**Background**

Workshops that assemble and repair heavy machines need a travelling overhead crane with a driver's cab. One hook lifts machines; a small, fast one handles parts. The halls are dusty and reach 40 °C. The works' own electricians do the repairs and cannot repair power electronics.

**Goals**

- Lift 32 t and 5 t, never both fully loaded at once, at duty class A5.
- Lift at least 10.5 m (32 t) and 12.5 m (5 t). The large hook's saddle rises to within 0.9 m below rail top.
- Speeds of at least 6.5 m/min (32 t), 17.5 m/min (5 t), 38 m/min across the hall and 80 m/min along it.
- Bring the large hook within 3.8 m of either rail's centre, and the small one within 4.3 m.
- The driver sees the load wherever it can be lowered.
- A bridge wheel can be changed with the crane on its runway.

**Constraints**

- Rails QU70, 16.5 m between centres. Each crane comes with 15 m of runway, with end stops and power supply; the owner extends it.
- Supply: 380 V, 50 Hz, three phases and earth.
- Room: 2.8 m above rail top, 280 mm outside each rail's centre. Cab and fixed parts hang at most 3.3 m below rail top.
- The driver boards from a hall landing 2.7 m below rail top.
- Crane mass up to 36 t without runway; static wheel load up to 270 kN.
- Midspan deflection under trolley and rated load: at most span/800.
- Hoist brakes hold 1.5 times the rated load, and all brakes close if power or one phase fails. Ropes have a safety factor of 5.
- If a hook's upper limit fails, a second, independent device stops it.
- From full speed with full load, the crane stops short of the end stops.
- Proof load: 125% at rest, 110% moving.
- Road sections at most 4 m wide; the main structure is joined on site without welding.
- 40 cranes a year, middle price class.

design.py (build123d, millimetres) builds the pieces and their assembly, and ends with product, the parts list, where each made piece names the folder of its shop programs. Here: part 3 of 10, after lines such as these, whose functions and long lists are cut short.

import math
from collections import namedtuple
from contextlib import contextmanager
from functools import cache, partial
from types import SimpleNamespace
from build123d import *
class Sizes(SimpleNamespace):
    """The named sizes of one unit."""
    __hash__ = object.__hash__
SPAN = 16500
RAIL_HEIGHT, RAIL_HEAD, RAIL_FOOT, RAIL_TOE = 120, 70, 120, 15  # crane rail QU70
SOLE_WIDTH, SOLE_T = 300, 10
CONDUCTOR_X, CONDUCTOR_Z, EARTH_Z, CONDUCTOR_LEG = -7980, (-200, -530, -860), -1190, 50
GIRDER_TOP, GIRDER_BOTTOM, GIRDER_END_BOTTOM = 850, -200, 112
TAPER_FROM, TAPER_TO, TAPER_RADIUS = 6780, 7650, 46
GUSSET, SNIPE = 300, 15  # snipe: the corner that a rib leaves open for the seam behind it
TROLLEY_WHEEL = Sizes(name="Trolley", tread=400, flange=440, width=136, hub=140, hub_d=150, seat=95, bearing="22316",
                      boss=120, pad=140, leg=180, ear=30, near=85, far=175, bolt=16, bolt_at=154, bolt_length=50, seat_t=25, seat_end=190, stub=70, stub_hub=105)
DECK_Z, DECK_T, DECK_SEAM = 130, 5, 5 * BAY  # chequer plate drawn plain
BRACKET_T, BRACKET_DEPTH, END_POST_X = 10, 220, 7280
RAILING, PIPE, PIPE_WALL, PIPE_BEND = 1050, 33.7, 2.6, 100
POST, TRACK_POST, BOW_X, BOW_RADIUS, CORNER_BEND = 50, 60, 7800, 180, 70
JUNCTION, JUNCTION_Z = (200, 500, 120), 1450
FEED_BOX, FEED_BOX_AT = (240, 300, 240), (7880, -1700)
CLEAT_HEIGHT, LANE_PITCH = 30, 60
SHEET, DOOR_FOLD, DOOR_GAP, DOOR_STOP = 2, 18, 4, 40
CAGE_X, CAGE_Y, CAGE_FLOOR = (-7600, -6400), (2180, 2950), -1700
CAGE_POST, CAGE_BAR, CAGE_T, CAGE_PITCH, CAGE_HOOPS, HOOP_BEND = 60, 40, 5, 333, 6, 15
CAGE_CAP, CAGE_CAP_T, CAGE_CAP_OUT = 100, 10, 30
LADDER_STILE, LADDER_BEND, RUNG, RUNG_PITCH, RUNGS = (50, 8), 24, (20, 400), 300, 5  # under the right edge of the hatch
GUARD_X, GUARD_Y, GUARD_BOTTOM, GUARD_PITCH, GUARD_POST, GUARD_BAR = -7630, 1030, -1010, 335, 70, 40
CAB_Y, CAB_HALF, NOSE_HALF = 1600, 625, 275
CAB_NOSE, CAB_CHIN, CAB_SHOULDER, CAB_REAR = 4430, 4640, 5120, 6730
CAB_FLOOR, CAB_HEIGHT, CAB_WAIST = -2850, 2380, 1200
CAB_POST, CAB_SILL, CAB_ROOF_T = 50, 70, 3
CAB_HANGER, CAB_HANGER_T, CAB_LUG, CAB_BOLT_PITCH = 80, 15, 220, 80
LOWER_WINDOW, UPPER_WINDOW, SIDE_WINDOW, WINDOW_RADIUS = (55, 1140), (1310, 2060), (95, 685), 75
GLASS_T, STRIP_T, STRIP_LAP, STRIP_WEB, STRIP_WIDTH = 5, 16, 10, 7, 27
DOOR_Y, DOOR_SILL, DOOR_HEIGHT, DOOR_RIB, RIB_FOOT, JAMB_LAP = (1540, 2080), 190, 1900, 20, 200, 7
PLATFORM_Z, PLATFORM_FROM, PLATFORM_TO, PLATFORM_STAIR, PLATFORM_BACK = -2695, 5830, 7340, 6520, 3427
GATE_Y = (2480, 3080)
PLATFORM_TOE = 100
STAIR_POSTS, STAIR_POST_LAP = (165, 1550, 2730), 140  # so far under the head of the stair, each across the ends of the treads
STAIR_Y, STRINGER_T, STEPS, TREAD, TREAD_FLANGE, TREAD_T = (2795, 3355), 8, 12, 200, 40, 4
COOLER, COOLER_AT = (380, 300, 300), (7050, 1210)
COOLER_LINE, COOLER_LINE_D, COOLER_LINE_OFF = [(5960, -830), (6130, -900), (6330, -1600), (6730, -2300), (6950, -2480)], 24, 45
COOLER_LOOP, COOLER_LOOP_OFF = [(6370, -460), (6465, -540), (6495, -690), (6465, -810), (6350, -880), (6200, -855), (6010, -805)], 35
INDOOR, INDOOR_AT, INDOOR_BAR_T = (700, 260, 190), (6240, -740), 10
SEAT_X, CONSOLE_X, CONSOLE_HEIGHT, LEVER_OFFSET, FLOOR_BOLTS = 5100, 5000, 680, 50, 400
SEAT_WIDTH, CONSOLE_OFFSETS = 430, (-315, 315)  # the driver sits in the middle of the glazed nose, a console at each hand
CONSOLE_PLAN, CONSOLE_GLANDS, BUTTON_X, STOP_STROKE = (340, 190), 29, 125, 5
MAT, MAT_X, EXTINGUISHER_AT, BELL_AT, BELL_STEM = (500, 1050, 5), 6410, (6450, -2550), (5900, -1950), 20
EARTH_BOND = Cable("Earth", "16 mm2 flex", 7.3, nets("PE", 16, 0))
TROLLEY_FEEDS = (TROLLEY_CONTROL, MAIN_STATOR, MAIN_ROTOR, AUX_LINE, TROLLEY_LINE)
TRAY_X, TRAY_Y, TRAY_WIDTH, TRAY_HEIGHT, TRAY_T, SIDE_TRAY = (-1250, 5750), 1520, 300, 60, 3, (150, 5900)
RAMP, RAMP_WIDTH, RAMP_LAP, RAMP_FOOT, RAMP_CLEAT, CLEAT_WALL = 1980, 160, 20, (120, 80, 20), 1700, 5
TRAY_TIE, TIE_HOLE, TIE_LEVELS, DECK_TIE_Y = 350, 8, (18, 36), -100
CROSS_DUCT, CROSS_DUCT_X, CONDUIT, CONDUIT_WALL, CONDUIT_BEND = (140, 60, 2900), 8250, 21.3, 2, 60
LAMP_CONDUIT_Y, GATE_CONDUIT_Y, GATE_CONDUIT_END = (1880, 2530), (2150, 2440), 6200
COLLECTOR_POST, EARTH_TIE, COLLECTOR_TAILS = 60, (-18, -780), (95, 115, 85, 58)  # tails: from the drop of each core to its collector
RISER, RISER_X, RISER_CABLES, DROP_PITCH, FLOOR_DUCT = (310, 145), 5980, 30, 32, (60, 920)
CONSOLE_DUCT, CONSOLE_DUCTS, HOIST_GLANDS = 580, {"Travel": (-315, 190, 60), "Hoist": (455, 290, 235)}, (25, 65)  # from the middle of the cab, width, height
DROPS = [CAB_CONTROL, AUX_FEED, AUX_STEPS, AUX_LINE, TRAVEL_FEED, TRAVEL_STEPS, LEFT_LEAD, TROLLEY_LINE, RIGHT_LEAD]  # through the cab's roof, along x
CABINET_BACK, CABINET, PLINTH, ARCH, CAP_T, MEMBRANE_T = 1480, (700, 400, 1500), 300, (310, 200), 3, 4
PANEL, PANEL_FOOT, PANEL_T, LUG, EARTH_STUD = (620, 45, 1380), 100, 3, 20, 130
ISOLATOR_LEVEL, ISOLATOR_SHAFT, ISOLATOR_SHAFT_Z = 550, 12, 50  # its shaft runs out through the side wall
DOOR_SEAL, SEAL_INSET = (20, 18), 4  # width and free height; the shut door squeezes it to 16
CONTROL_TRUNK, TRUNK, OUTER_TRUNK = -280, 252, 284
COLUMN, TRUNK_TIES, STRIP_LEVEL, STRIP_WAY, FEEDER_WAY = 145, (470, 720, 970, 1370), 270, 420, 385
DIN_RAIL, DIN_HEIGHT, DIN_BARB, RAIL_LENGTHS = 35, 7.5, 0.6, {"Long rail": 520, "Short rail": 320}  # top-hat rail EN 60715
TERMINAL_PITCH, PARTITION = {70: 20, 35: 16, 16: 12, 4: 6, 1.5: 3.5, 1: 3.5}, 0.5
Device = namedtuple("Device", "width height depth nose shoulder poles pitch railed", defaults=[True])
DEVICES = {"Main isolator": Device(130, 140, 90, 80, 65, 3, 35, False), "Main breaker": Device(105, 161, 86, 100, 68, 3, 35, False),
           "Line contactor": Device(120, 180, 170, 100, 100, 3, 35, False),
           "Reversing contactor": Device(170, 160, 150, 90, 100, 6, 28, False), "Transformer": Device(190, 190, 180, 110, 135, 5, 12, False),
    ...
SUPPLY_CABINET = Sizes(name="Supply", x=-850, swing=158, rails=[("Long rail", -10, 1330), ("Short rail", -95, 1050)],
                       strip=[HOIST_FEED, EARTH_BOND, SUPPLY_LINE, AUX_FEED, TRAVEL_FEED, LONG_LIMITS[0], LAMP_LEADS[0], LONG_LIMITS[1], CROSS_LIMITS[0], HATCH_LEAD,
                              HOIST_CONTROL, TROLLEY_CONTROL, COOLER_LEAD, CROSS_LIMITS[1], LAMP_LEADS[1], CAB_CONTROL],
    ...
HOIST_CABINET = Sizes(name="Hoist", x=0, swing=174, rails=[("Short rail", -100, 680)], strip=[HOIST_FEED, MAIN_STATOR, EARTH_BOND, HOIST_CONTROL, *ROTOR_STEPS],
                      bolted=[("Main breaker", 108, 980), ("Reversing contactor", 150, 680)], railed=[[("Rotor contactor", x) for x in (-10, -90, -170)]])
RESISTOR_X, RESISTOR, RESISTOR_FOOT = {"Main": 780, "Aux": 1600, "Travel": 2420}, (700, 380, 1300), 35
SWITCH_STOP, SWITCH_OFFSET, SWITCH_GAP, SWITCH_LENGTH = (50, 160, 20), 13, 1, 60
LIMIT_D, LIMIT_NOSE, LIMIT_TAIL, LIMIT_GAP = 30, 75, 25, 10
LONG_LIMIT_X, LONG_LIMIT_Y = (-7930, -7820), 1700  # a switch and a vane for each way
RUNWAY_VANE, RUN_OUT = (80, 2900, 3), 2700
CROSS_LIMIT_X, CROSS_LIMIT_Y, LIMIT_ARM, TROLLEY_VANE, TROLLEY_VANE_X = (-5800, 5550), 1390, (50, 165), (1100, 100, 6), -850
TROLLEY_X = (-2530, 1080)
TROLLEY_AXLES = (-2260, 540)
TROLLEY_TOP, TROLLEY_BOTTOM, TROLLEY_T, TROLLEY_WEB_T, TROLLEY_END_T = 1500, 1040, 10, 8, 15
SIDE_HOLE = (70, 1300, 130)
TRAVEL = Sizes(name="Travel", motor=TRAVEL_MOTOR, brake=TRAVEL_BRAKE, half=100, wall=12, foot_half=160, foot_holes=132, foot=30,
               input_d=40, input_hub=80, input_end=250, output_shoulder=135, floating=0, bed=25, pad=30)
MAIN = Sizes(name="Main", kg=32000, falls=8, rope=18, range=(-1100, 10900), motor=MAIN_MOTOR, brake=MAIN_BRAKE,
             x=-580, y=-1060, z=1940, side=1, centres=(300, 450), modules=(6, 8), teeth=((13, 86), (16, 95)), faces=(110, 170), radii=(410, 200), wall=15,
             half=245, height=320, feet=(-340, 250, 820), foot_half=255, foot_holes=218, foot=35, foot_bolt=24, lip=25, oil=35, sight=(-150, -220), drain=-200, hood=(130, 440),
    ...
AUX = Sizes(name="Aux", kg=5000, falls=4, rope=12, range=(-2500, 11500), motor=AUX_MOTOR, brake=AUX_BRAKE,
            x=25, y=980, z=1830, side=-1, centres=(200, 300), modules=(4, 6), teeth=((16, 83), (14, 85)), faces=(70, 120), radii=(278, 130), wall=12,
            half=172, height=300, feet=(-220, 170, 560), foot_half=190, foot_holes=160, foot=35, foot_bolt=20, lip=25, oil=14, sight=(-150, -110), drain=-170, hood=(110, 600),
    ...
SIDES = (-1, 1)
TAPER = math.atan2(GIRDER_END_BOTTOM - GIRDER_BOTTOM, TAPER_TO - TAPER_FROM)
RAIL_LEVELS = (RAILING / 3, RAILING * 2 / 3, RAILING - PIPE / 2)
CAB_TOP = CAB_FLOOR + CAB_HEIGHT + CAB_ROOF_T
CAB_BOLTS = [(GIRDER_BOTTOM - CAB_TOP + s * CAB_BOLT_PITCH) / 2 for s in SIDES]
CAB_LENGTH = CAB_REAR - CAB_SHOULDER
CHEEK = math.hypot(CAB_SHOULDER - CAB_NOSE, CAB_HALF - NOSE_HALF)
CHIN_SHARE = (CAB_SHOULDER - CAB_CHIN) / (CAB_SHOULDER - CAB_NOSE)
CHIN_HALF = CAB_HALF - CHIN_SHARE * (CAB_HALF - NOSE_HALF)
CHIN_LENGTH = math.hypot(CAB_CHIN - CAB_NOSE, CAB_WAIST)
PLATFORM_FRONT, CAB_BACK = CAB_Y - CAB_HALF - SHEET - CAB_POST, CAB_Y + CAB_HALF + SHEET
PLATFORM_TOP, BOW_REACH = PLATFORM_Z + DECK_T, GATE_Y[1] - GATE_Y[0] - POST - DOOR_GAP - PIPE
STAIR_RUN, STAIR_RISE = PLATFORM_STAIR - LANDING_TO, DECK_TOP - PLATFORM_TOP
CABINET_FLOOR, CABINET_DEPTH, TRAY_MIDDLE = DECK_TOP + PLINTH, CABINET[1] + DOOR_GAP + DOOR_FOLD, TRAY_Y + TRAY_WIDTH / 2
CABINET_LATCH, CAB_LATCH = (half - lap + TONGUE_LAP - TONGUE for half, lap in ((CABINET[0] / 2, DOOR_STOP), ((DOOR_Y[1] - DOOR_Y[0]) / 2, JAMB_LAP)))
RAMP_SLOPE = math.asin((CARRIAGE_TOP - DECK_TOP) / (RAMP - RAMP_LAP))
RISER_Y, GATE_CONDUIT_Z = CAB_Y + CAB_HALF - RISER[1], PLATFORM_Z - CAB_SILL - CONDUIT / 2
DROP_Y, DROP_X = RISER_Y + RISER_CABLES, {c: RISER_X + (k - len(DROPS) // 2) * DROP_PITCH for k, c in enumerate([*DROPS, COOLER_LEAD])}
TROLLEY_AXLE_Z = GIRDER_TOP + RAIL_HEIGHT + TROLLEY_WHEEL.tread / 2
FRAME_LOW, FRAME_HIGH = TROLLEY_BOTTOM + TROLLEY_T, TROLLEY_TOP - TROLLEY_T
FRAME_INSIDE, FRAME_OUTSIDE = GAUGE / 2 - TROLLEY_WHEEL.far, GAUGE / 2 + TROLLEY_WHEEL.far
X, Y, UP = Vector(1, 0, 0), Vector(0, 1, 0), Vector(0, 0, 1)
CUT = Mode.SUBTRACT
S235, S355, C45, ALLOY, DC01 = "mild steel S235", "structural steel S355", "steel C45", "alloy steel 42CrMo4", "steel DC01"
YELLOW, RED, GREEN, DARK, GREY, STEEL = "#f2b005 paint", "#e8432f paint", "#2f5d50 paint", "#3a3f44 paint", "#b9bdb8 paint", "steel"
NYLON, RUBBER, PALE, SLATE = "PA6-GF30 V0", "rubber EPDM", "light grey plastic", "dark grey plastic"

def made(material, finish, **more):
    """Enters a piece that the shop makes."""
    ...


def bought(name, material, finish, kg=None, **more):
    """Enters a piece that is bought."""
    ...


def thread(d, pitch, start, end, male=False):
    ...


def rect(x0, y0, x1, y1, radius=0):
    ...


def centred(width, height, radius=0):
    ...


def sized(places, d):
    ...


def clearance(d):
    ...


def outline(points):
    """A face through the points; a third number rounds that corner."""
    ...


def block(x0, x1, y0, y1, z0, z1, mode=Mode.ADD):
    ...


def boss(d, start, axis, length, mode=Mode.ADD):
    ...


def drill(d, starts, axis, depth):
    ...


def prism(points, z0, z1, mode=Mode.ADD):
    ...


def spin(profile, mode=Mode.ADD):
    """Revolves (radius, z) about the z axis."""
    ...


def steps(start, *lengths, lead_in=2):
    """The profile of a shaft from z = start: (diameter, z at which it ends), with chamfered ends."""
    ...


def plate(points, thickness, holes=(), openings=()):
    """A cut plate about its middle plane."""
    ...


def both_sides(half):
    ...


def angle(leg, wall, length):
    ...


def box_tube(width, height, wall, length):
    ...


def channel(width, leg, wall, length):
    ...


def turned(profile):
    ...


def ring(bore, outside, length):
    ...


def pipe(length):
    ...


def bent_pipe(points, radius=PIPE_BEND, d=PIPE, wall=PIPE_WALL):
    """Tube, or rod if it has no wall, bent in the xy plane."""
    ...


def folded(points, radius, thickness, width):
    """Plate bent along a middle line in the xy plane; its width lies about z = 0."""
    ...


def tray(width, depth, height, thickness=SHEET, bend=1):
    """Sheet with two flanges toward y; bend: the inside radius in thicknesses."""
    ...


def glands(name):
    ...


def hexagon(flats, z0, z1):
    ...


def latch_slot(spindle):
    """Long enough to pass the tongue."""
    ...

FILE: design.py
def terminal_box(name, width, height, depth):
    """Its back lies on z = 0."""
    with BuildPart() as part:
        prism(centred(width - 6, height - 6, 6), 0, depth - 15)
        prism(centred(width, height, 9), depth - 15, depth)
        glands(name)
    return part.part


@bought("steel terminal box IP54, 200 x 500 x 120, 380 V 200 A, with glands", S235, YELLOW, 7)
def make_trolley_terminal_box():
    return terminal_box("Trolley terminal box", *JUNCTION)


@bought("steel terminal box IP54, 240 x 300 x 240, 380 V 200 A, with glands", S235, YELLOW, 7)
def make_bridge_terminal_box():
    return terminal_box("Bridge terminal box", *FEED_BOX)


# ---------------------------------------------------------------- cable ways
@made(S235, YELLOW)
def make_main_cable_tray():
    return channel(TRAY_WIDTH, TRAY_HEIGHT, TRAY_T, TRAY_X[1] - TRAY_X[0])


@made(S235, YELLOW)
def make_left_cable_tray():
    """With two holes in one wall for a tie."""
    with BuildPart() as part:
        add(channel(SIDE_TRAY[0], TRAY_HEIGHT, TRAY_T, SIDE_TRAY[1]))
        drill(TIE_HOLE, [(x, SIDE_TRAY[0] / 2, TRAY_TIE) for x in TIE_LEVELS], -Y, TRAY_T)
    return part.part


@made(S235, YELLOW)
def make_rising_cable_tray():
    """Its floor runs out in a foot that lies flat on the deck."""
    (width, length, relief), t, sin, cos = RAMP_FOOT, TRAY_T, math.sin(RAMP_SLOPE), math.cos(RAMP_SLOPE)
    foot = [(0, relief), (0, 0, 2 * t), (length * sin, -length * cos), (length * sin + t * cos, t * sin - length * cos), (t, t * math.tan(RAMP_SLOPE / 2), t), (t, relief)]
    half = RAMP_WIDTH / 2
    with BuildPart() as part:
        prism(both_sides([(half, 0, 2 * t), (half, TRAY_HEIGHT), (half - t, TRAY_HEIGHT), (half - t, t, t)]), relief, RAMP)
        extrude(Plane.YZ * outline(foot), width / 2, both=True)
        drill(TIE_HOLE, [(half, y, TRAY_TIE) for y in TIE_LEVELS], -X, t)
    return part.part


@bought("cable cleat for five cables on a weld plate", S235, DARK)
def make_tray_cleat():
    middle, wall = TRAY_Y + RAMP_WIDTH / 2, RAMP_WIDTH / 2 - TRAY_T
    return plate([(0, -60), (45, -60), (45, wall), (TRAY_T, wall), (0, wall - TRAY_T)], 30, [(CLEAT_WALL + c.d / 2, middle - c.lane, c.d) for c in TROLLEY_FEEDS])


@made(S235, YELLOW)
def make_cross_duct():
    return box_tube(*CROSS_DUCT[:2], TRAY_T, CROSS_DUCT[2])


@made(S235, YELLOW)
def make_lamp_conduit():
    return ring(CONDUIT - 2 * CONDUIT_WALL, CONDUIT, LAMP_CONDUIT_Y[1] - LAMP_CONDUIT_Y[0])


def gate_conduit_line():
    """From inside the cab, under the platform and up to its knee rail."""
    x, y = PLATFORM_TO + CONDUIT / 2 - GATE_CONDUIT_END, GATE_CONDUIT_Y[1] - GATE_CONDUIT_Y[0]
    return [(0, 0, 0), (x, 0, 0), (x, y, 0), (x, y, 400)]


@made(S235, YELLOW)
def make_gate_cable_duct():
    return bent_pipe(gate_conduit_line(), CONDUIT_BEND, CONDUIT, CONDUIT_WALL)


@made(DC01, YELLOW)
def make_riser_duct():
    (width, depth), height = RISER, CAB_HEIGHT - CAB_SILL
    with BuildPart() as part:
        add(Pos(0, 0, height / 2) * tray(width, depth, height, bend=2))
        extrude(Plane.YZ * outline(rect(12, 20, depth - 25, CONSOLE_DUCTS["Hoist"][2] - SHEET, 8)), -width, mode=CUT)  # to the hoist console
        extrude(Plane.YZ * outline(rect(50, 55, 90, 110, 8)), width, mode=CUT)  # from door and gate
        extrude(Plane.XZ * outline(rect(-15, -10, width / 2 - 14, FLOOR_DUCT[0] - SHEET, 8)), -SHEET, mode=CUT)  # to the floor duct
    return part.part


@made(DC01, YELLOW)
def make_floor_duct():
    (height, length), (y, width, _) = FLOOR_DUCT, CONSOLE_DUCTS["Travel"]
    with BuildPart() as part:
        add(tray(RISER[0], height, length))
        for start, end in ((-180, 0), (-length, CAB_Y + y + width / 2 - RISER_Y)):  # to the ducts of the two consoles
            block(-RISER[0], 0, height / 2, height, length / 2 + start, length / 2 + end, CUT)
    return part.part


@made(DC01, YELLOW)
def make_travel_console_duct():
    return tray(*CONSOLE_DUCTS["Travel"][1:], CONSOLE_DUCT)


@made(DC01, YELLOW)
def make_hoist_console_duct():
    return tray(*CONSOLE_DUCTS["Hoist"][1:], CONSOLE_DUCT)


def drop_holes(x, y, play=0):
    return [(DROP_X[c] - x, DROP_Y - y, round(c.d + play) if play else c.d) for c in DROPS]


@made(RUBBER, "black rubber")
def make_roof_grommet():
    return plate(centred(RISER[0] + 20, 70, 10), MEMBRANE_T, drop_holes(RISER_X, DROP_Y))


# ---------------------------------------------------------------- control cabinets and resistors, astride the cable tray
def strip_groups(cabinet):
    """For each cable the middle of its terminals, and these as one device."""
    pitches = {c: TERMINAL_PITCH[max(net.mm2 for net in c.nets)] for c in cabinet.strip}
    groups, edge = {}, sum(pitch * len(c.nets) + PARTITION for c, pitch in pitches.items()) / 2
    for c, pitch in pitches.items():
        device = Device(pitch * len(c.nets) + PARTITION, 40 + 1.5 * pitch, 32 + 2 * pitch, 20, 24 + 1.5 * pitch, len(c.nets), pitch)
        groups[c] = (edge - device.width / 2, device)
        edge -= device.width
    return groups


def cabinet_shell(*side_holes):
    (width, depth, height), middle = CABINET, TRAY_MIDDLE - CABINET_BACK
    with BuildPart() as part:
        add(Pos(0, 0, (PLINTH + height) / 2) * tray(width, depth, PLINTH + height))
        block(-width, width, middle - ARCH[0] / 2, middle + ARCH[0] / 2, 0, ARCH[1], CUT)
        for y, z, d in side_holes:
            drill(d, [(0, y, z)], -X, width)
    return part.part


@made(DC01, GREY)
def make_supply_cabinet_shell():
    return cabinet_shell((SHEET + PANEL[1] + ISOLATOR_SHAFT_Z, PLINTH + ISOLATOR_LEVEL, ISOLATOR_SHAFT + 1))


@made(DC01, GREY)
def make_hoist_cabinet_shell():
    return cabinet_shell()

@made(DC01, GREY)
def make_cabinet_cap():
    return plate(rect(-CABINET[0] / 2, 0, CABINET[0] / 2, CABINET_DEPTH), CAP_T)


@made(DC01, GREY)
def make_cabinet_door():
    with BuildPart() as part:
        add(tray(CABINET[0], DOOR_FOLD, CABINET[2] - 2 * DOOR_GAP))
        extrude(Plane.XZ * outline(latch_slot(CABINET_LATCH)), SHEET, both=True, mode=CUT)
    return part.part


def door_outline(inset, radius=0):
    return centred(CABINET[0] - 2 * inset, CABINET[2] - 2 * inset, radius)


@made(S235, GREY)
def make_door_stop():
    """A frame all round the opening, on which the seal of the door bears."""
    return plate(door_outline(0), DOOR_GAP, openings=[door_outline(DOOR_STOP, 10)])


@bought("self-adhesive door seal of soft EPDM cellular rubber 20 x 18, joined to a frame", RUBBER, "black rubber", 0.25)
def make_door_seal():
    width, height = DOOR_SEAL
    return plate(door_outline(SEAL_INSET), height, openings=[door_outline(SEAL_INSET + width)])


def entry_holes(cabinet, play=0):
    return [(-x, c.lane - CABINET_BACK, round(c.d + play) if play else c.d) for c, (x, _) in strip_groups(cabinet).items() if c.lane]


def cabinet_floor(cabinet):
    half = CABINET[0] / 2 - SHEET
    return plate(both_sides([(half, SHEET, 2 * SHEET), (half, CABINET_DEPTH)]), CAP_T, entry_holes(cabinet, 6))


@made(DC01, GREY)
def make_supply_cabinet_floor():
    return cabinet_floor(SUPPLY_CABINET)


@made(DC01, GREY)
def make_hoist_cabinet_floor():
    return cabinet_floor(HOIST_CABINET)


def cabinet_grommet(cabinet):
    xs, ys, _ = zip(*entry_holes(cabinet))
    return plate(rect(min(xs) - 40, min(ys) - 40, max(xs) + 40, max(ys) + 40, 10), MEMBRANE_T, entry_holes(cabinet))


@made(RUBBER, "black rubber")
def make_supply_cabinet_grommet():
    return cabinet_grommet(SUPPLY_CABINET)


@made(RUBBER, "black rubber")
def make_hoist_cabinet_grommet():
    return cabinet_grommet(HOIST_CABINET)


def lug_holes(device):
    return [(s * device.width / 6, s * (device.height + LUG) / 2) for s in SIDES]


def mounting_plate(cabinet):
    with BuildPart() as part:
        add(Plane((0, PANEL_FOOT + PANEL[2] / 2, 0), X, Y).location * tray(*PANEL, PANEL_T))
        drill(6, [(x + dx, y + dy, 0) for name, x, y in cabinet.bolted for dx, dy in lug_holes(DEVICES[name])], -UP, PANEL_T)
        drill(6, [(strip_groups(cabinet)[EARTH_BOND][0], EARTH_STUD, 0)], -UP, PANEL_T)
        with Locations(*[(x + s * 8, y) for x in (CONTROL_TRUNK, TRUNK, OUTER_TRUNK) for s in SIDES for y in TRUNK_TIES]):
            Box(4, 10, 2 * PANEL_T, mode=CUT)  # for cable ties
    return part.part


@made(DC01, GREY)
def make_supply_mounting_plate():
    return mounting_plate(SUPPLY_CABINET)


@made(DC01, GREY)
def make_hoist_mounting_plate():
    return mounting_plate(HOIST_CABINET)


def din_rail(name):
    half = DIN_RAIL / 2
    with BuildPart() as part:
        profile = both_sides([(13.5, 0), (13.5, DIN_HEIGHT - 1), (half, DIN_HEIGHT - 1), (half, DIN_HEIGHT), (12.5, DIN_HEIGHT), (12.5, 1)])
        extrude(Plane.YZ * outline(profile), RAIL_LENGTHS[name] / 2, both=True)
    return part.part


@bought("top-hat rail 35 x 7.5, 520 long", DC01, "zinc steel")
def make_long_rail():
    return din_rail("Long rail")


@bought("top-hat rail 35 x 7.5, 320 long", DC01, "zinc steel")
def make_short_rail():
    return din_rail("Short rail")


def device_case(device, x=0):
    """A stepped case with the wells of its terminal screws, on a foot that snaps over the rail, or on two lugs."""
    left, right, base, half = x - device.width / 2, x + device.width / 2, DIN_HEIGHT * device.railed, DIN_RAIL / 2
    block(left, right, -device.height / 2, device.height / 2, base, base + device.shoulder)
    block(left, right, -device.nose / 2, device.nose / 2, base, base + device.depth)
    with Locations((x, 0, base + device.shoulder)), GridLocations(device.pitch, (device.height + device.nose) / 2, device.poles, 2):
        Cylinder(0.3 * min(device.pitch, 25), 12, mode=CUT)
    for s, (lug_x, lug_y) in zip(SIDES, lug_holes(device)):
        if device.railed:
            block(left, right, s * half, s * (half + 1.2), 2, base)
            block(left, right, s * (half - DIN_BARB), s * half, base - 2.5, base - 1)
        else:
            block(lug_x - LUG / 2, lug_x + LUG / 2, lug_y - LUG / 2, lug_y + LUG / 2, 0, PANEL_T)
            drill(clearance(6), [(lug_x, lug_y, 0)], UP, PANEL_T)


def switchgear(name, toggle=False):
    device = DEVICES[name]
    front = DIN_HEIGHT * device.railed + device.depth
    with BuildPart() as part:
        device_case(device)
        if toggle:
            half = (0.45 if device.railed else 0.1) * device.width
            block(-half, half, 2, 0.2 * device.nose, front, front + 0.2 * device.nose)
        else:
            block(-0.3 * device.width, 0.3 * device.width, 0.25 * device.nose, 0.4 * device.nose, front - 1, front, CUT)
    return part.part


ISOLATOR = "main switch, isolator 3-pole 400 V 250 A, side-operated, with shaft and padlockable outside handle"


@bought(ISOLATOR, NYLON, SLATE, 2)
def make_main_isolator():
    with BuildPart() as part:
        add(switchgear("Main isolator"))
        drill(ISOLATOR_SHAFT + 0.2, [(DEVICES["Main isolator"].width / 2, 0, ISOLATOR_SHAFT_Z)], -X, 30)
    return part.part


@bought(ISOLATOR, NYLON, "red plastic", 0.3)
def make_isolator_handle():
    """The cabinet's wall lies on z = 0."""
    switch = COLUMN + (DEVICES["Main isolator"].width - CABINET[0]) / 2
    with BuildPart() as part:
        spin(steps(switch - 29.9, (ISOLATOR_SHAFT, 0.3), (60, 12)))
        prism(rect(-9, -25, 9, 80, 8), 12, 40)
        drill(8, [(-9, 55, 28)], X, 18)  # for the padlock
    return part.part


@bought("moulded-case circuit breaker 3-pole 400 V 160 A, frame 250, motor-rated, overload release adjustable from 100 A", "BMC", SLATE, 1.4)
def make_main_breaker():  # set to 160 A in the supply cabinet, and to the motor's 115 A in the hoist cabinet
    return switchgear("Main breaker", True)


@bought("contactor 3-pole 225 A with mirror contact, coil 220 V AC", NYLON, PALE, 4.7)
def make_line_contactor():
    return switchgear("Line contactor")


@bought("reversing contactor pair 3-pole 150 A, interlocked and bridged, coils 220 V AC", NYLON, PALE, 5.4)
def make_reversing_contactor():
    return switchgear("Reversing contactor")


@bought("contactor 3-pole, thermal current 160 A, with delta bridge for a rotor of 240 A, coil 220 V AC", NYLON, PALE, 1.8)
def make_rotor_contactor():
    return switchgear("Rotor contactor")


@bought("rail distribution block 3-pole 250 A, one way in and five out", NYLON, PALE, 1.1)
def make_distribution_block():
    return switchgear("Distribution block")


@bought("circuit breaker 3-pole D50 400 V", NYLON, PALE, 0.3)
def make_aux_breaker():
    return switchgear("Aux breaker", True)


@bought("circuit breaker 3-pole D20 400 V", NYLON, PALE, 0.3)
def make_travel_breaker():
    return switchgear("Travel breaker", True)


@bought("circuit breaker 3-pole D10 400 V", NYLON, PALE, 0.3)
def make_control_breaker():
    return switchgear("Control breaker", True)


@bought("rail power supply 220 V to 24 V DC, 5 A", NYLON, PALE, 0.43)
def make_power_supply():
    return switchgear("Power supply")


@bought("two-channel safety relay 24 V with cross-fault detection and monitored start, contacts 250 V 6 A", NYLON, "yellow plastic", 0.2)
def make_safety_relay():
    return switchgear("Safety relay")


@bought("three-phase monitoring relay 380 V for phase loss, sequence and 10% asymmetry, 0.1 s", NYLON, PALE, 0.13)
def make_phase_relay():
    return switchgear("Phase relay")


@bought("block of six interposing relays with feed terminal and RC suppressors, coils 24 V DC, contacts 250 V 6 A", NYLON, PALE, 0.25)
def make_interposing_relays():
    return switchgear("Interposing relays")


@bought("PLC 24 V, 24 inputs and 16 relay outputs", NYLON, SLATE, 0.7)
def make_logic_controller():
    return switchgear("Logic controller")


@bought("control transformer 380 V to 220 V, 2000 VA, one pole earthed and the other fused 10 A, with covered terminals", S235, DARK, 23)
def make_transformer():
    device = DEVICES["Transformer"]
    with BuildPart() as part:
        prism(centred(0.6 * device.width, device.height + 2 * LUG, 6), 0, PANEL_T)
        prism(centred(device.width, device.height - 30), 30, device.shoulder)  # core
        prism(centred(0.66 * device.width, device.nose, 20), PANEL_T, device.depth)  # windings
        block(-35, 35, 0, device.height / 2, 45, 90)
        drill(clearance(6), lug_holes(device), UP, PANEL_T)
    return part.part


def terminal_strip(cabinet):
    groups = []
    for x, device in strip_groups(cabinet).values():
        with BuildPart() as group:
            device_case(device, x)
        groups.append(group.part)
    with BuildPart() as part:
        add(groups)
    return part.part


@bought("rail terminal strip, 93 ways of 1.5 to 70 mm2, its PE terminals earthed through the rail", NYLON, "grey plastic", 1.2)
def make_supply_terminal_strip():
    return terminal_strip(SUPPLY_CABINET)


@bought("rail terminal strip, 24 ways of 1.5 to 70 mm2, its PE terminals earthed through the rail", NYLON, "grey plastic", 0.8)
def make_hoist_terminal_strip():
    return terminal_strip(HOIST_CABINET)


def resistor_holes():
    return [(s * (RESISTOR[0] / 2 + 25), s * (RESISTOR[1] - RESISTOR_FOOT) / 2) for s in SIDES]


def resistor_bolts():
    return [(x + dx, TRAY_MIDDLE + dy) for x in RESISTOR_X.values() for dx, dy in resistor_holes()]


@cache
def resistor_rack():
    """Three tiers of grids over a terminal box."""
    (length, depth, height), tiers, low = RESISTOR, 3, PLINTH + 120
    with BuildPart() as part:
        block(-length / 2 - 50, length / 2 + 50, -depth / 2, depth / 2, 0, 5)
        block(-length / 2, length / 2, -depth / 2, depth / 2, PLINTH, low)
        block(-length / 2, length / 2, -depth / 2, depth / 2, height - 5, height)
        for s in SIDES:
            block(s * length / 2, s * (length / 2 - 5), -depth / 2, depth / 2, 0, height)
        block(-length, length, RESISTOR_FOOT - depth / 2, depth / 2 - RESISTOR_FOOT, 0, ARCH[1], CUT)
        for z in (low + (height - low) * (k + 0.5) / tiers for k in range(tiers)):
            boss(30, (-length / 2, 0, z), X, length)
            with Locations((0, 0, z)), GridLocations(60, 0, 11, 1):
                Box(6, depth - 80, (height - low) / tiers - 80)
        with Locations(*[(0, s * (depth / 2 - 1), z) for s in SIDES for z in range(low + 25, height - 20, 40)]):
            Box(length, 2, 30)  # slats of the guard
        drill(clearance(12), resistor_holes(), UP, 5)
    return part.part


def resistor_bank(name):
    with BuildPart() as part:
        add(resistor_rack())
        glands(f"{name} resistor bank")
    return part.part


@bought("rotor resistor bank for a 55 kW hoist, stainless grids in a slatted guard", "stainless steel 430", "zinc steel", 130)
def make_main_resistor_bank():
    return resistor_bank("Main")


@bought("rotor resistor bank for a 22 kW hoist, stainless grids in a slatted guard", "stainless steel 430", "zinc steel", 100)
def make_aux_resistor_bank():
    return resistor_bank("Aux")


@bought("rotor resistor bank for three 7.5 kW travel motors, stainless grids in a slatted guard", "stainless steel 430", "zinc steel", 100)
def make_travel_resistor_bank():
    return resistor_bank("Travel")


# ---------------------------------------------------------------- door switches and travel limits
@bought("inductive safety switch M12x1, 24 V, for series connection, with lock nut and lead", "brass CW614N", "chrome", 0.05,
        threads=[thread(12, 1, (0, 0, 0), (0, 0, SWITCH_GAP - SWITCH_STOP[2]), True)])
def make_interlock_switch():
    seat = SWITCH_GAP - SWITCH_STOP[2]
    with BuildPart() as part:
        spin(steps(-SWITCH_LENGTH, (10, 10 - SWITCH_LENGTH), (12, 0), lead_in=0.5))
        hexagon(17, seat - 4, seat)
    return part.part


@bought("inductive limit switch M30x1.5, 15 mm, PNP 24 V, with one nut and lead", "brass CW614N", "chrome", 0.2,
        threads=[thread(LIMIT_D, 1.5, (0, 0, 0), (0, 0, LIMIT_TAIL - 5), True)])
def make_limit_switch():
    with BuildPart() as part:
        spin(steps(-LIMIT_NOSE, (LIMIT_D - 3, 15 - LIMIT_NOSE), (LIMIT_D, LIMIT_TAIL - 5), (12, LIMIT_TAIL), lead_in=1))
        hexagon(36, -5, 0)
    return part.part


@bought("lock nut M30x1.5", "brass CW614N", "chrome", threads=[thread(LIMIT_D, 1.5, (0, 0, 0), (0, 0, 5))])
def make_limit_switch_nut():
    with BuildPart() as part:
        hexagon(36, 0, 5)
        drill(LIMIT_D, [(0, 0, 0)], UP, 5)
    return part.part


@made(S235, YELLOW)
def make_limit_bracket():
    reach, height = LIMIT_ARM
    with BuildPart() as part:
        add(folded([(-reach, -height), (-reach, -DECK_T / 2), (30, -DECK_T / 2)], 1.5 * DECK_T, DECK_T, 60))
        drill(LIMIT_D + 1, [(0, 0, 0)], -Y, DECK_T)
    return part.part


@made(S235, YELLOW)
def make_trolley_vane():
    return plate(centred(*TROLLEY_VANE[:2]), TROLLEY_VANE[2])


def runway_vane(x):
    width, length, thickness = RUNWAY_VANE
    foot, top = SOLE_WIDTH / 2 - 40 - SPAN / 2 - x, DECK_Z - LIMIT_NOSE - LIMIT_GAP + RAIL_HEIGHT - thickness / 2
    return folded([(foot, thickness / 2), (-width / 2, thickness / 2), (-width / 2, top), (width / 2, top)], 1.5 * thickness, thickness, length)


@made(S235, DARK)
def make_near_runway_vane():
    return runway_vane(LONG_LIMIT_X[0])


@made(S235, DARK)
def make_far_runway_vane():
    return runway_vane(LONG_LIMIT_X[1])


# ---------------------------------------------------------------- inspection cage and conductor guard
@made(S235, YELLOW)
def make_cage_post():
    return angle(CAGE_POST, CAGE_T, DECK_Z - CAGE_CAP_T - CAGE_FLOOR)


@made(S235, YELLOW)
def make_cage_post_cap():  # spreads the pull of a post over the thin deck
    return plate(centred(CAGE_CAP, CAGE_CAP), CAGE_CAP_T)


@made(S235, YELLOW)
def make_cage_floor():
    return plate(rect(0, 0, CAGE_X[1] - CAGE_X[0], CAGE_Y[1] - CAGE_Y[0]), CAGE_T)


def hoop_line():
    """Inside the posts; both ends lie on the same one."""
    x, y = ((high - low - 3 * CAGE_T) / 2 for low, high in (CAGE_X, CAGE_Y))
    return [(x - 2 * CAGE_T, y), (-x, y), (-x, -y), (x, -y), (x, y - 2 * CAGE_T)]


@made(S235, YELLOW)
def make_cage_hoop():
    return folded(hoop_line(), HOOP_BEND, CAGE_T, CAGE_BAR)


def ladder_line():
    half, top = (RUNG[1] + LADDER_STILE[1]) / 2, DECK_Z - CAGE_FLOOR - LADDER_STILE[1] / 2
    return [(half, 0), (half, top), (-half, top), (-half, 0)]


@made(S235, YELLOW)
def make_ladder_frame():
    return folded(ladder_line(), LADDER_BEND, *reversed(LADDER_STILE))


@made(S235, YELLOW)
def make_ladder_rung():
    return turned(rect(0, 0, RUNG[0] / 2, RUNG[1]))


@made(S235, YELLOW)
def make_collector_post():
    return plate(rect(-COLLECTOR_POST / 2, EARTH_Z - 200, COLLECTOR_POST / 2, CONDUCTOR_Z[0] + 185), CAGE_T,
                 [(0, z - CONDUCTOR_LEG / 2, clearance(12)) for z in (*CONDUCTOR_Z, EARTH_Z)] + [(*EARTH_TIE, TIE_HOLE)])


@made(S235, YELLOW)
def make_guard_post():
    """Its top is mitred to the taper of the girder."""
    length = GIRDER_BOTTOM + (-GUARD_X - GUARD_POST / 2 - TAPER_FROM) * math.tan(TAPER) - GUARD_BOTTOM
    with BuildPart() as part:
        add(box_tube(GUARD_POST, GUARD_POST, 4, length + GUARD_POST))
        split(bisect_by=Plane((0, 0, length), z_dir=X * math.sin(TAPER) + UP * math.cos(TAPER)), keep=Keep.BOTTOM)
    return part.part


@made(S235, YELLOW)
def make_guard_bar():
    return angle(GUARD_BAR, 4, 2 * (GUARD_Y - GUARD_POST))


# ---------------------------------------------------------------- cab: each wall is drawn from its lower edge
SIDE_LOWER = Sizes(name="Side lower", points=rect(SIDE_WINDOW[0], LOWER_WINDOW[0], SIDE_WINDOW[1], LOWER_WINDOW[1]))
SIDE_UPPER = Sizes(name="Side upper", points=rect(SIDE_WINDOW[0], UPPER_WINDOW[0], SIDE_WINDOW[1], UPPER_WINDOW[1]))
CHEEK_LOWER = Sizes(name="Cheek lower", points=[(50, LOWER_WINDOW[0]), (500, LOWER_WINDOW[0]), (715, LOWER_WINDOW[1]), (50, LOWER_WINDOW[1])])
FRONT_LOWER = Sizes(name="Front lower", points=both_sides([(330, LOWER_WINDOW[0]), (235, LOWER_WINDOW[1])]))
FRONT_UPPER = Sizes(name="Front upper", points=rect(-230, UPPER_WINDOW[0] - CAB_WAIST, 230, UPPER_WINDOW[1] - CAB_WAIST))
DOOR_WINDOW_Z = 950


def window(w, inset):
    with BuildSketch() as sketch:
        add(outline([(*p, WINDOW_RADIUS) for p in w.points]))
        if inset:
            offset(amount=-inset)
    return sketch.sketch


def wall(points, *windows):
    with BuildPart() as part:
        prism(points, -SHEET / 2, SHEET / 2)
        for w in windows:
            extrude(window(w, STRIP_LAP), SHEET, both=True, mode=CUT)
    return part.part


def pane_name(w):
    return f"toughened safety glass EN 12150, {GLASS_T} thick, made to the shape of the {w.name.lower()} pane"


def pane(w):
    with BuildPart() as part:
        extrude(window(w, STRIP_LAP + STRIP_WEB), GLASS_T / 2, both=True)
    return part.part


@bought(pane_name(SIDE_LOWER), "glass", "clear")
def make_side_lower_pane():
    return pane(SIDE_LOWER)


@bought(pane_name(SIDE_UPPER), "glass", "clear")
def make_side_upper_pane():
    return pane(SIDE_UPPER)


@bought(pane_name(CHEEK_LOWER), "glass", "clear")
def make_cheek_lower_pane():
    return pane(CHEEK_LOWER)


@bought(pane_name(FRONT_LOWER), "glass", "clear")
def make_front_lower_pane():
    return pane(FRONT_LOWER)


@bought(pane_name(FRONT_UPPER), "glass", "clear")
def make_front_upper_pane():
    return pane(FRONT_UPPER)


def glazing_strip(w):
    with BuildPart() as part:
        extrude(window(w, 0), STRIP_T / 2, both=True)
        extrude(window(w, 0), SHEET / 2, both=True, mode=CUT)
        extrude(window(w, STRIP_LAP), SHEET / 2, both=True)
        extrude(window(w, STRIP_LAP + STRIP_WEB), GLASS_T / 2, both=True, mode=CUT)
        extrude(window(w, STRIP_WIDTH), STRIP_T, both=True, mode=CUT)
    return part.part


@bought(f"rubber glazing strip, H section 2/5, cut for the {SIDE_LOWER.name.lower()} pane", "rubber EPDM", "black rubber")
def make_side_lower_glazing_strip():
    return glazing_strip(SIDE_LOWER)


@bought(f"rubber glazing strip, H section 2/5, cut for the {SIDE_UPPER.name.lower()} pane", "rubber EPDM", "black rubber")
def make_side_upper_glazing_strip():
    return glazing_strip(SIDE_UPPER)


@bought(f"rubber glazing strip, H section 2/5, cut for the {CHEEK_LOWER.name.lower()} pane", "rubber EPDM", "black rubber")
def make_cheek_lower_glazing_strip():
    return glazing_strip(CHEEK_LOWER)


@bought(f"rubber glazing strip, H section 2/5, cut for the {FRONT_LOWER.name.lower()} pane", "rubber EPDM", "black rubber")
def make_front_lower_glazing_strip():
    return glazing_strip(FRONT_LOWER)


@bought(f"rubber glazing strip, H section 2/5, cut for the {FRONT_UPPER.name.lower()} pane", "rubber EPDM", "black rubber")
def make_front_upper_glazing_strip():
    return glazing_strip(FRONT_UPPER)


def cab_side(*holes):
    with BuildPart() as part:
        add(wall(rect(0, 0, CAB_LENGTH, CAB_HEIGHT), SIDE_LOWER, SIDE_UPPER))
        for x, z, d in holes:
            drill(d, [(x - CAB_SHOULDER, z - CAB_FLOOR, -SHEET)], UP, 2 * SHEET)
    return part.part


@made(DC01, YELLOW)
def make_cab_far_side():
    return cab_side((*BELL_AT, clearance(16)))


@made(DC01, YELLOW)
def make_cab_near_side():
    return cab_side((*COOLER_LINE[0], COOLER_LINE_D + 2), (*COOLER_LOOP[-1], 16))


@made(DC01, YELLOW)
def make_cab_cheek():
    return wall([(0, 0), (CHIN_SHARE * CHEEK, 0), (CHEEK, CAB_WAIST), (CHEEK, CAB_HEIGHT), (0, CAB_HEIGHT)], CHEEK_LOWER, SIDE_UPPER)


@made(DC01, YELLOW)
def make_cab_upper_front():
    return wall(rect(-NOSE_HALF, 0, NOSE_HALF, CAB_HEIGHT - CAB_WAIST), FRONT_UPPER)


@made(DC01, YELLOW)
def make_cab_lower_front():
    return wall(both_sides([(CHIN_HALF, 0.5), (NOSE_HALF, CHIN_LENGTH)]), FRONT_LOWER)


@made(DC01, YELLOW)
def make_cab_rear():
    doorway = rect(DOOR_Y[0] - CAB_Y - DOOR_GAP, DOOR_SILL - DOOR_GAP, DOOR_Y[1] - CAB_Y + DOOR_GAP, DOOR_SILL + DOOR_HEIGHT + DOOR_GAP)
    return plate(rect(-CAB_HALF, 0, CAB_HALF, CAB_HEIGHT), SHEET, [(GATE_CONDUIT_Y[0] - CAB_Y, GATE_CONDUIT_Z - CAB_FLOOR, 22)], [doorway])


@made(DC01, YELLOW)
def make_cab_door():
    half = (DOOR_Y[1] - DOOR_Y[0]) / 2
    with BuildPart() as part:
        add(wall(rect(-half, -DOOR_WINDOW_Z, half, DOOR_HEIGHT - DOOR_WINDOW_Z), FRONT_UPPER))
        prism(latch_slot(CAB_LATCH), -SHEET, SHEET, CUT)
    return part.part


@made(S235, YELLOW)
def make_door_rib():
    return box_tube(DOOR_RIB, DOOR_RIB, SHEET, DOOR_HEIGHT - RIB_FOOT - DOOR_RIB)


def cab_plan(nose, half, lap):
    side = [(nose - CAB_SHOULDER - lap, half + lap), (0, CAB_HALF + lap), (CAB_LENGTH + lap, CAB_HALF + lap)]
    return side + [(x, -y) for x, y in reversed(side)]


@made(S235, YELLOW)
def make_cab_floor():
    holes = [(x - CAB_SHOULDER + s * FLOOR_BOLTS / 2, y, clearance(12)) for x, y in ((SEAT_X, 0), *((CONSOLE_X, y) for y in CONSOLE_OFFSETS)) for s in SIDES]
    return plate(cab_plan(CAB_CHIN, CHIN_HALF, SHEET), DECK_T, holes)


@made(DC01, YELLOW)
def make_cab_roof():
    return plate(cab_plan(CAB_NOSE, NOSE_HALF, 10), CAB_ROOF_T, drop_holes(CAB_SHOULDER, CAB_Y, 5))


@made(S235, YELLOW)
def make_cab_post():
    return box_tube(CAB_POST, CAB_POST, 4, CAB_HEIGHT)


@made(S235, YELLOW)
def make_cab_cross_beam():
    return box_tube(CAB_POST, CAB_SILL, 4, 2 * (CAB_HALF - CAB_POST))


@made(S235, YELLOW)
def make_cab_nose_rib():
    reach = CAB_SHOULDER - CAB_CHIN
    return plate([(0, 0), (0, -CAB_SILL), (reach, -15), (reach, 0)], BRACKET_T)


def hanger(start, end):
    return plate(rect(-CAB_HANGER / 2, start, CAB_HANGER / 2, end), CAB_HANGER_T, [(0, z, clearance(16)) for z in CAB_BOLTS])


@made(S235, YELLOW)
def make_cab_lug():
    return hanger(0, CAB_LUG)


@made(S235, YELLOW)
def make_cab_walkway_hanger():
    return hanger(20, DECK_Z - CAB_TOP)


@made(S235, YELLOW)
def make_platform_deck():
    """Its open edges are folded up as toe boards, but for the gate and the foot of the stair."""
    bend = 2 * DECK_T
    rear, right, stair = SHEET, PLATFORM_TO - CAB_REAR - bend, PLATFORM_STAIR - CAB_REAR + bend
    corner, back, foot, gate, hinge = (y - PLATFORM_FRONT for y in (CAB_BACK, PLATFORM_BACK - bend, STAIR_Y[0] - PIPE, *GATE_Y))
    x, y = COOLER_AT[0] - CAB_REAR, COOLER_AT[1] - PLATFORM_FRONT
    toes = [((rear, bend), (right, bend)), ((right, bend), (right, gate)), ((right, hinge), (right, back)), ((right, back), (stair, back)), ((stair, foot), (stair, corner))]
    with BuildPart() as part:
        add(plate([(rear, bend), (right, bend), (right, back), (stair, back), (stair, corner), (rear, corner)], DECK_T,
                  [(x, y + s * (COOLER[1] / 2 + 25), clearance(12)) for s in SIDES]))
        for start, end in ((Vector(a), Vector(b)) for a, b in toes):
            with Locations(spot((start + end) / 2, (start - end).normalized())):
                add(folded([(-bend, 0), (1.5 * DECK_T, 0), (1.5 * DECK_T, PLATFORM_TOE + DECK_T / 2)], 1.5 * DECK_T, DECK_T, (end - start).length - 2 * bend))
    return part.part


@made(S235, YELLOW)
def make_cab_long_beam():
    """Two lie under the floor, two under the roof, and two bear the platform."""
    return box_tube(CAB_POST, CAB_SILL, 4, CAB_LENGTH - 2 * CAB_POST)


@made(S235, YELLOW)
def make_platform_edge_beam():
    return box_tube(CAB_POST, CAB_SILL, 4, 2 * (CAB_HALF + SHEET))


@made(S235, YELLOW)
def make_platform_end_beam():
    return box_tube(CAB_POST, CAB_SILL, 4, PLATFORM_TO - PLATFORM_STAIR - 2 * CAB_POST)


@made(S235, YELLOW)
def make_platform_front_rail():
    inset = PIPE / 2
    return bent_pipe([(CAB_REAR + SHEET - PLATFORM_TO + inset, 0), (0, 0), (0, GATE_Y[0] - PLATFORM_FRONT - CAB_POST - inset)], CORNER_BEND)


@made(S235, YELLOW)
def make_platform_back_rail():
    inset = PIPE / 2
    return bent_pipe([(PLATFORM_STAIR - PLATFORM_TO + inset, 0), (0, 0), (0, GATE_Y[1] - PLATFORM_BACK + inset)], CORNER_BEND)


@made(S235, YELLOW)
def make_gate_stile():
    return box_tube(POST, POST, 3, RAILING - 200)


@made(S235, YELLOW)
def make_railing_bow():  # the gate, and the side from the cab to the foot of the stair
    return bent_pipe([(0, RAILING / 2), (BOW_REACH, RAILING / 2), (BOW_REACH, RAIL_LEVELS[2]), (0, RAIL_LEVELS[2])])


def stair_line(drop):
    """How far from the landing the middle of the stringer lies, so far under the walkway."""
    return drop * (STAIR_RUN - TREAD / 4) / STAIR_RISE


@made(S235, YELLOW)
def make_stair_stringer():
    half, foot = TREAD / 2 + 20, STAIR_RISE + CAB_SILL
    depth = half / stair_line(1)
    return plate([(0, 0), (0, -depth), (stair_line(foot) - half, -foot), (STAIR_RUN, -foot), (STAIR_RUN, depth - STAIR_RUN / stair_line(1)), (half, 0)], STRINGER_T)


@made(S235, YELLOW)
def make_stair_tread():
    return channel(TREAD, TREAD_FLANGE, TREAD_T, STAIR_Y[1] - STAIR_Y[0] - STRINGER_T)


def stair_posts():
    """Where the posts of a handrail cross the middle of the stringer, from the edge of the landing."""
    return [Vector(stair_line(drop), -drop) for drop in STAIR_POSTS]


def stair_rail_length():
    top, *_, foot = stair_posts()
    return round((foot - top).length + 2 * TRACK_POST, -1)


@made(S235, YELLOW)
def make_stair_handrail():  # and the knee rail
    return pipe(stair_rail_length())


AIR_CONDITIONER = "split air conditioner for a crane cab, 220 V 900 W, with its line"


@bought(AIR_CONDITIONER, DC01, GREY, 22)
def make_cooler_outdoor_unit():
    (length, depth, height), (x, z) = COOLER, COOLER_LINE[-1]
    with BuildPart() as part:
        prism(centred(length, depth, 15), 0, height)
        block(-100, 100, -depth / 2 - 45, depth / 2 + 45, 0, 5)
        drill(clearance(12), [(0, s * (depth / 2 + 25), 0) for s in SIDES], UP, 5)
        drill(COOLER_LINE_D, [(x - COOLER_AT[0], -depth / 2, z - PLATFORM_TOP)], Y, 20)
        with Locations((0, 0, height)), GridLocations(30, 0, 10, 1):
            Box(16, depth - 80, 12, mode=CUT)
    return part.part


def indoor_holes():
    return [(s * (INDOOR[0] / 2 + 15), 0) for s in SIDES]


@bought(AIR_CONDITIONER, "ABS", "white plastic", 9)
def make_cooler_indoor_unit():
    (length, height, depth), (x, z) = INDOOR, COOLER_LINE[0]
    with BuildPart() as part:
        prism(centred(length, height, 20), 0, depth)
        prism(centred(length + 60, 40), 0, 3)
        drill(clearance(8), indoor_holes(), UP, 3)
        drill(COOLER_LINE_D, [(INDOOR_AT[0] - x, z - INDOOR_AT[1], 0)], UP, 20)
        with Locations((0, 0, depth)), GridLocations(0, 30, 1, 6):
            Box(length - 80, 14, 12, mode=CUT)
        glands("Cooler indoor unit")
    return part.part


@bought(AIR_CONDITIONER, "copper", "#f1e9d2 plastic", 1.5)
def make_cooler_line():
    """Drawn on the inside of the near wall, with z outward."""
    inside, outside = -INDOOR_BAR_T - 20, CAB_Y - CAB_HALF - COOLER_AT[1] + COOLER[1] / 2 - 20
    points = [(*COOLER_LINE[0], inside), *[(*p, COOLER_LINE_OFF) for p in COOLER_LINE], (*COOLER_LINE[-1], outside)]
    with BuildPart() as part:
        with BuildLine() as path:
            FilletPolyline(*points, radius=(50, 250, 2000, 500, 50))
        with BuildSketch(Plane(points[0])):
            Circle(COOLER_LINE_D / 2)
        sweep(path=path.wire())
    return part.part


@made(S235, YELLOW)
def make_cooler_bar():
    return plate(centred(INDOOR[0] + 60, 40), INDOOR_BAR_T, sized(indoor_holes(), 8))


@bought("crane driver's swivel seat on a pedestal, with a backrest that folds for entry from behind", S235, "black plastic", 24)
def make_driver_seat():
    with BuildPart() as part:
        prism(centred(460, 300, 30), 0, 5)
        boss(90, (0, 0, 5), UP, 355)
        extrude(Plane.XZ * outline([(-240, 360, 20), (240, 360, 40), (340, 1050, 30), (250, 1060, 30), (170, 460, 40), (-240, 480, 40)]), SEAT_WIDTH / 2, both=True)
        drill(clearance(12), [(s * FLOOR_BOLTS / 2, 0, 0) for s in SIDES], UP, 5)
    return part.part


CONSOLE = "pair of crane control consoles with four notched cam controllers 380 V 100 A, latching emergency stop, start and bell buttons, and sprung back-out key"


def console(name):
    with BuildPart() as part:
        prism(centred(FLOOR_BOLTS + 60, CONSOLE_PLAN[1], 15), 0, 5)
        prism(centred(*CONSOLE_PLAN, 12), 5, CONSOLE_HEIGHT)
        for y in (-LEVER_OFFSET, LEVER_OFFSET):
            drill(50.2, [(0, y - 15.1, CONSOLE_HEIGHT - 15)], Y, 30.2)
        drill(clearance(12), [(s * FLOOR_BOLTS / 2, 0, 0) for s in SIDES], UP, 5)
        glands(name)
    return part.part


@bought(CONSOLE, DC01, GREY, 42)
def make_travel_console():
    return console("Travel console")

@bought(CONSOLE, DC01, GREY, 42)
def make_hoist_console():
    with BuildPart() as part:
        add(console("Hoist console"))
        for s in SIDES:
            boss(30, (-BUTTON_X, s * 25, CONSOLE_HEIGHT), UP, 10)
            boss(22, (-BUTTON_X, s * 25, CONSOLE_HEIGHT), UP, 14)
        boss(30, (BUTTON_X, 60, CONSOLE_HEIGHT), UP, 10)  # the back-out switch, and the slot for its key
        block(BUTTON_X - 4, BUTTON_X + 4, 59, 61, CONSOLE_HEIGHT, CONSOLE_HEIGHT + 10, CUT)
        drill(22.2, [(BUTTON_X, 0, CONSOLE_HEIGHT)], -UP, 40 + STOP_STROKE)
    return part.part


@bought(CONSOLE, NYLON, "red plastic", 0.05)
def make_emergency_stop():
    return turned([(0, -40), (11, -40), (11, 20), (20, 20), (20, 34, 8), (0, 34)])


@bought(CONSOLE, S235, "black plastic", 0.6)
def make_controller_lever():
    with BuildPart() as part:
        spin([(0, 0), (6, 0), (6, 150), (20, 165, 10), (20, 205, 16), (0, 205)])
        boss(50, (0, -15, 0), Y, 30)
    return part.part


@bought("alarm bell 24 V 12 W, gong 200, on a hollow stem M16, with lead", S235, RED, 1.5, threads=[thread(16, 2, (0, 0, 0), (0, 0, -BELL_STEM), True)])
def make_alarm_bell():
    return turned([(0, -BELL_STEM), (8, -BELL_STEM), (8, 0), (55, 0), (55, 25), (100, 25), (100, 70, 35), (0, 70)])


@bought("powder fire extinguisher 4 kg in a weld-on wall bracket", DC01, RED, 7)
def make_fire_extinguisher():  # its bracket lies on y = 0
    with BuildPart() as part:
        add(Pos(0, 75, 0) * turned([(0, 0), (68, 0, 10), (68, 370, 50), (15, 370), (15, 410), (0, 410)]))
        block(-25, 90, 65, 85, 410, 425)  # lever
        block(-20, 20, 0, 4, -4, 300)
        block(-20, 20, 0, 110, -4, 0)
        boss(144, (0, 75, 230), UP, 25)  # strap
    return part.part


@made(RUBBER, "black rubber")
def make_floor_mat():
    return plate(centred(*MAT[:2], 20), MAT[2])


# ---------------------------------------------------------------- trolley frame
def rope_slot(h):
    x = h.x + (h.drum + h.rope) / 2
    reach = h.first_groove + h.grooves * h.pitch + 40
    return rect(x - 10 * h.rope, -reach, x + 30, reach, 20)


@made(S235, YELLOW)
def make_trolley_deck():
    x, half = TROLLEY_AXLES[0], TRAVEL.half + 36
    side = [(x - 252, half), (x - 40, half), (x - 40, TRAVEL.input_end + 15), (x + 40, TRAVEL.input_end + 15), (x + 40, half), (x + 255, half)]
    guards = [(h.x - h.side * sum(h.centres) + u, h.y + h.side * (motor_shoulder(h) - h.hood[1] / 2), 8) for h in (MAIN, AUX) for u in hood_holes((-h.hood[0], h.hood[0]))]
    ties = [(conduit_way(MAIN)[1][0] - LANE_PITCH + s * 12, DECK_TIE_Y, 10) for s in SIDES]  # for the lead of the travel motor
    return plate(rect(TROLLEY_X[0], -FRAME_OUTSIDE - 10, TROLLEY_X[1], FRAME_OUTSIDE + 10), TROLLEY_T, guards + ties,
                 [rope_slot(MAIN), rope_slot(AUX), side + [(x, -y) for x, y in reversed(side)]])


@made(S355, YELLOW)
def make_trolley_side_web():
    w, (left, right) = TROLLEY_WHEEL, TROLLEY_AXLES
    back, start, end = w.pad + w.seat_t, TROLLEY_X[0] + TROLLEY_END_T, TROLLEY_X[1] - TROLLEY_END_T
    notches = [p for a, b in ((left - w.seat_end, left + back), (right - back, right + w.seat_end))
               for p in ((a, FRAME_LOW), (a, TROLLEY_AXLE_Z + back), (b, TROLLEY_AXLE_Z + back), (b, FRAME_LOW))]
    return plate([(start, FRAME_LOW), *notches, (end, FRAME_LOW), (end, FRAME_HIGH), (start, FRAME_HIGH)], TROLLEY_WEB_T, [SIDE_HOLE])


@made(S355, YELLOW)
def make_trolley_side_flange():
    return plate(centred(TROLLEY_AXLES[1] - TROLLEY_AXLES[0] - TROLLEY_WHEEL.flange, 2 * TROLLEY_WHEEL.far + 20), TROLLEY_T)


@made(S235, YELLOW)
def make_trolley_diaphragm():
    return plate(centred(2 * (TROLLEY_WHEEL.far - TROLLEY_WEB_T), FRAME_HIGH - FRAME_LOW), TROLLEY_WEB_T)


@made(S235, YELLOW)
def make_trolley_seat_rib():
    """Bridges the wheel from seat to seat, across the side box."""
    w, seat_top = TROLLEY_WHEEL, TROLLEY_WHEEL.pad + TROLLEY_WHEEL.seat_t
    half, height, arch = w.far - TROLLEY_WEB_T, FRAME_HIGH - TROLLEY_AXLE_Z - seat_top, w.flange / 2 + SNIPE - seat_top
    return plate(both_sides([(w.near - SNIPE, arch), (w.near, arch - SNIPE), (w.near, 0), (half - SNIPE, 0), (half, SNIPE),
                             (half, height - SNIPE), (half - SNIPE, height)]), TROLLEY_END_T)
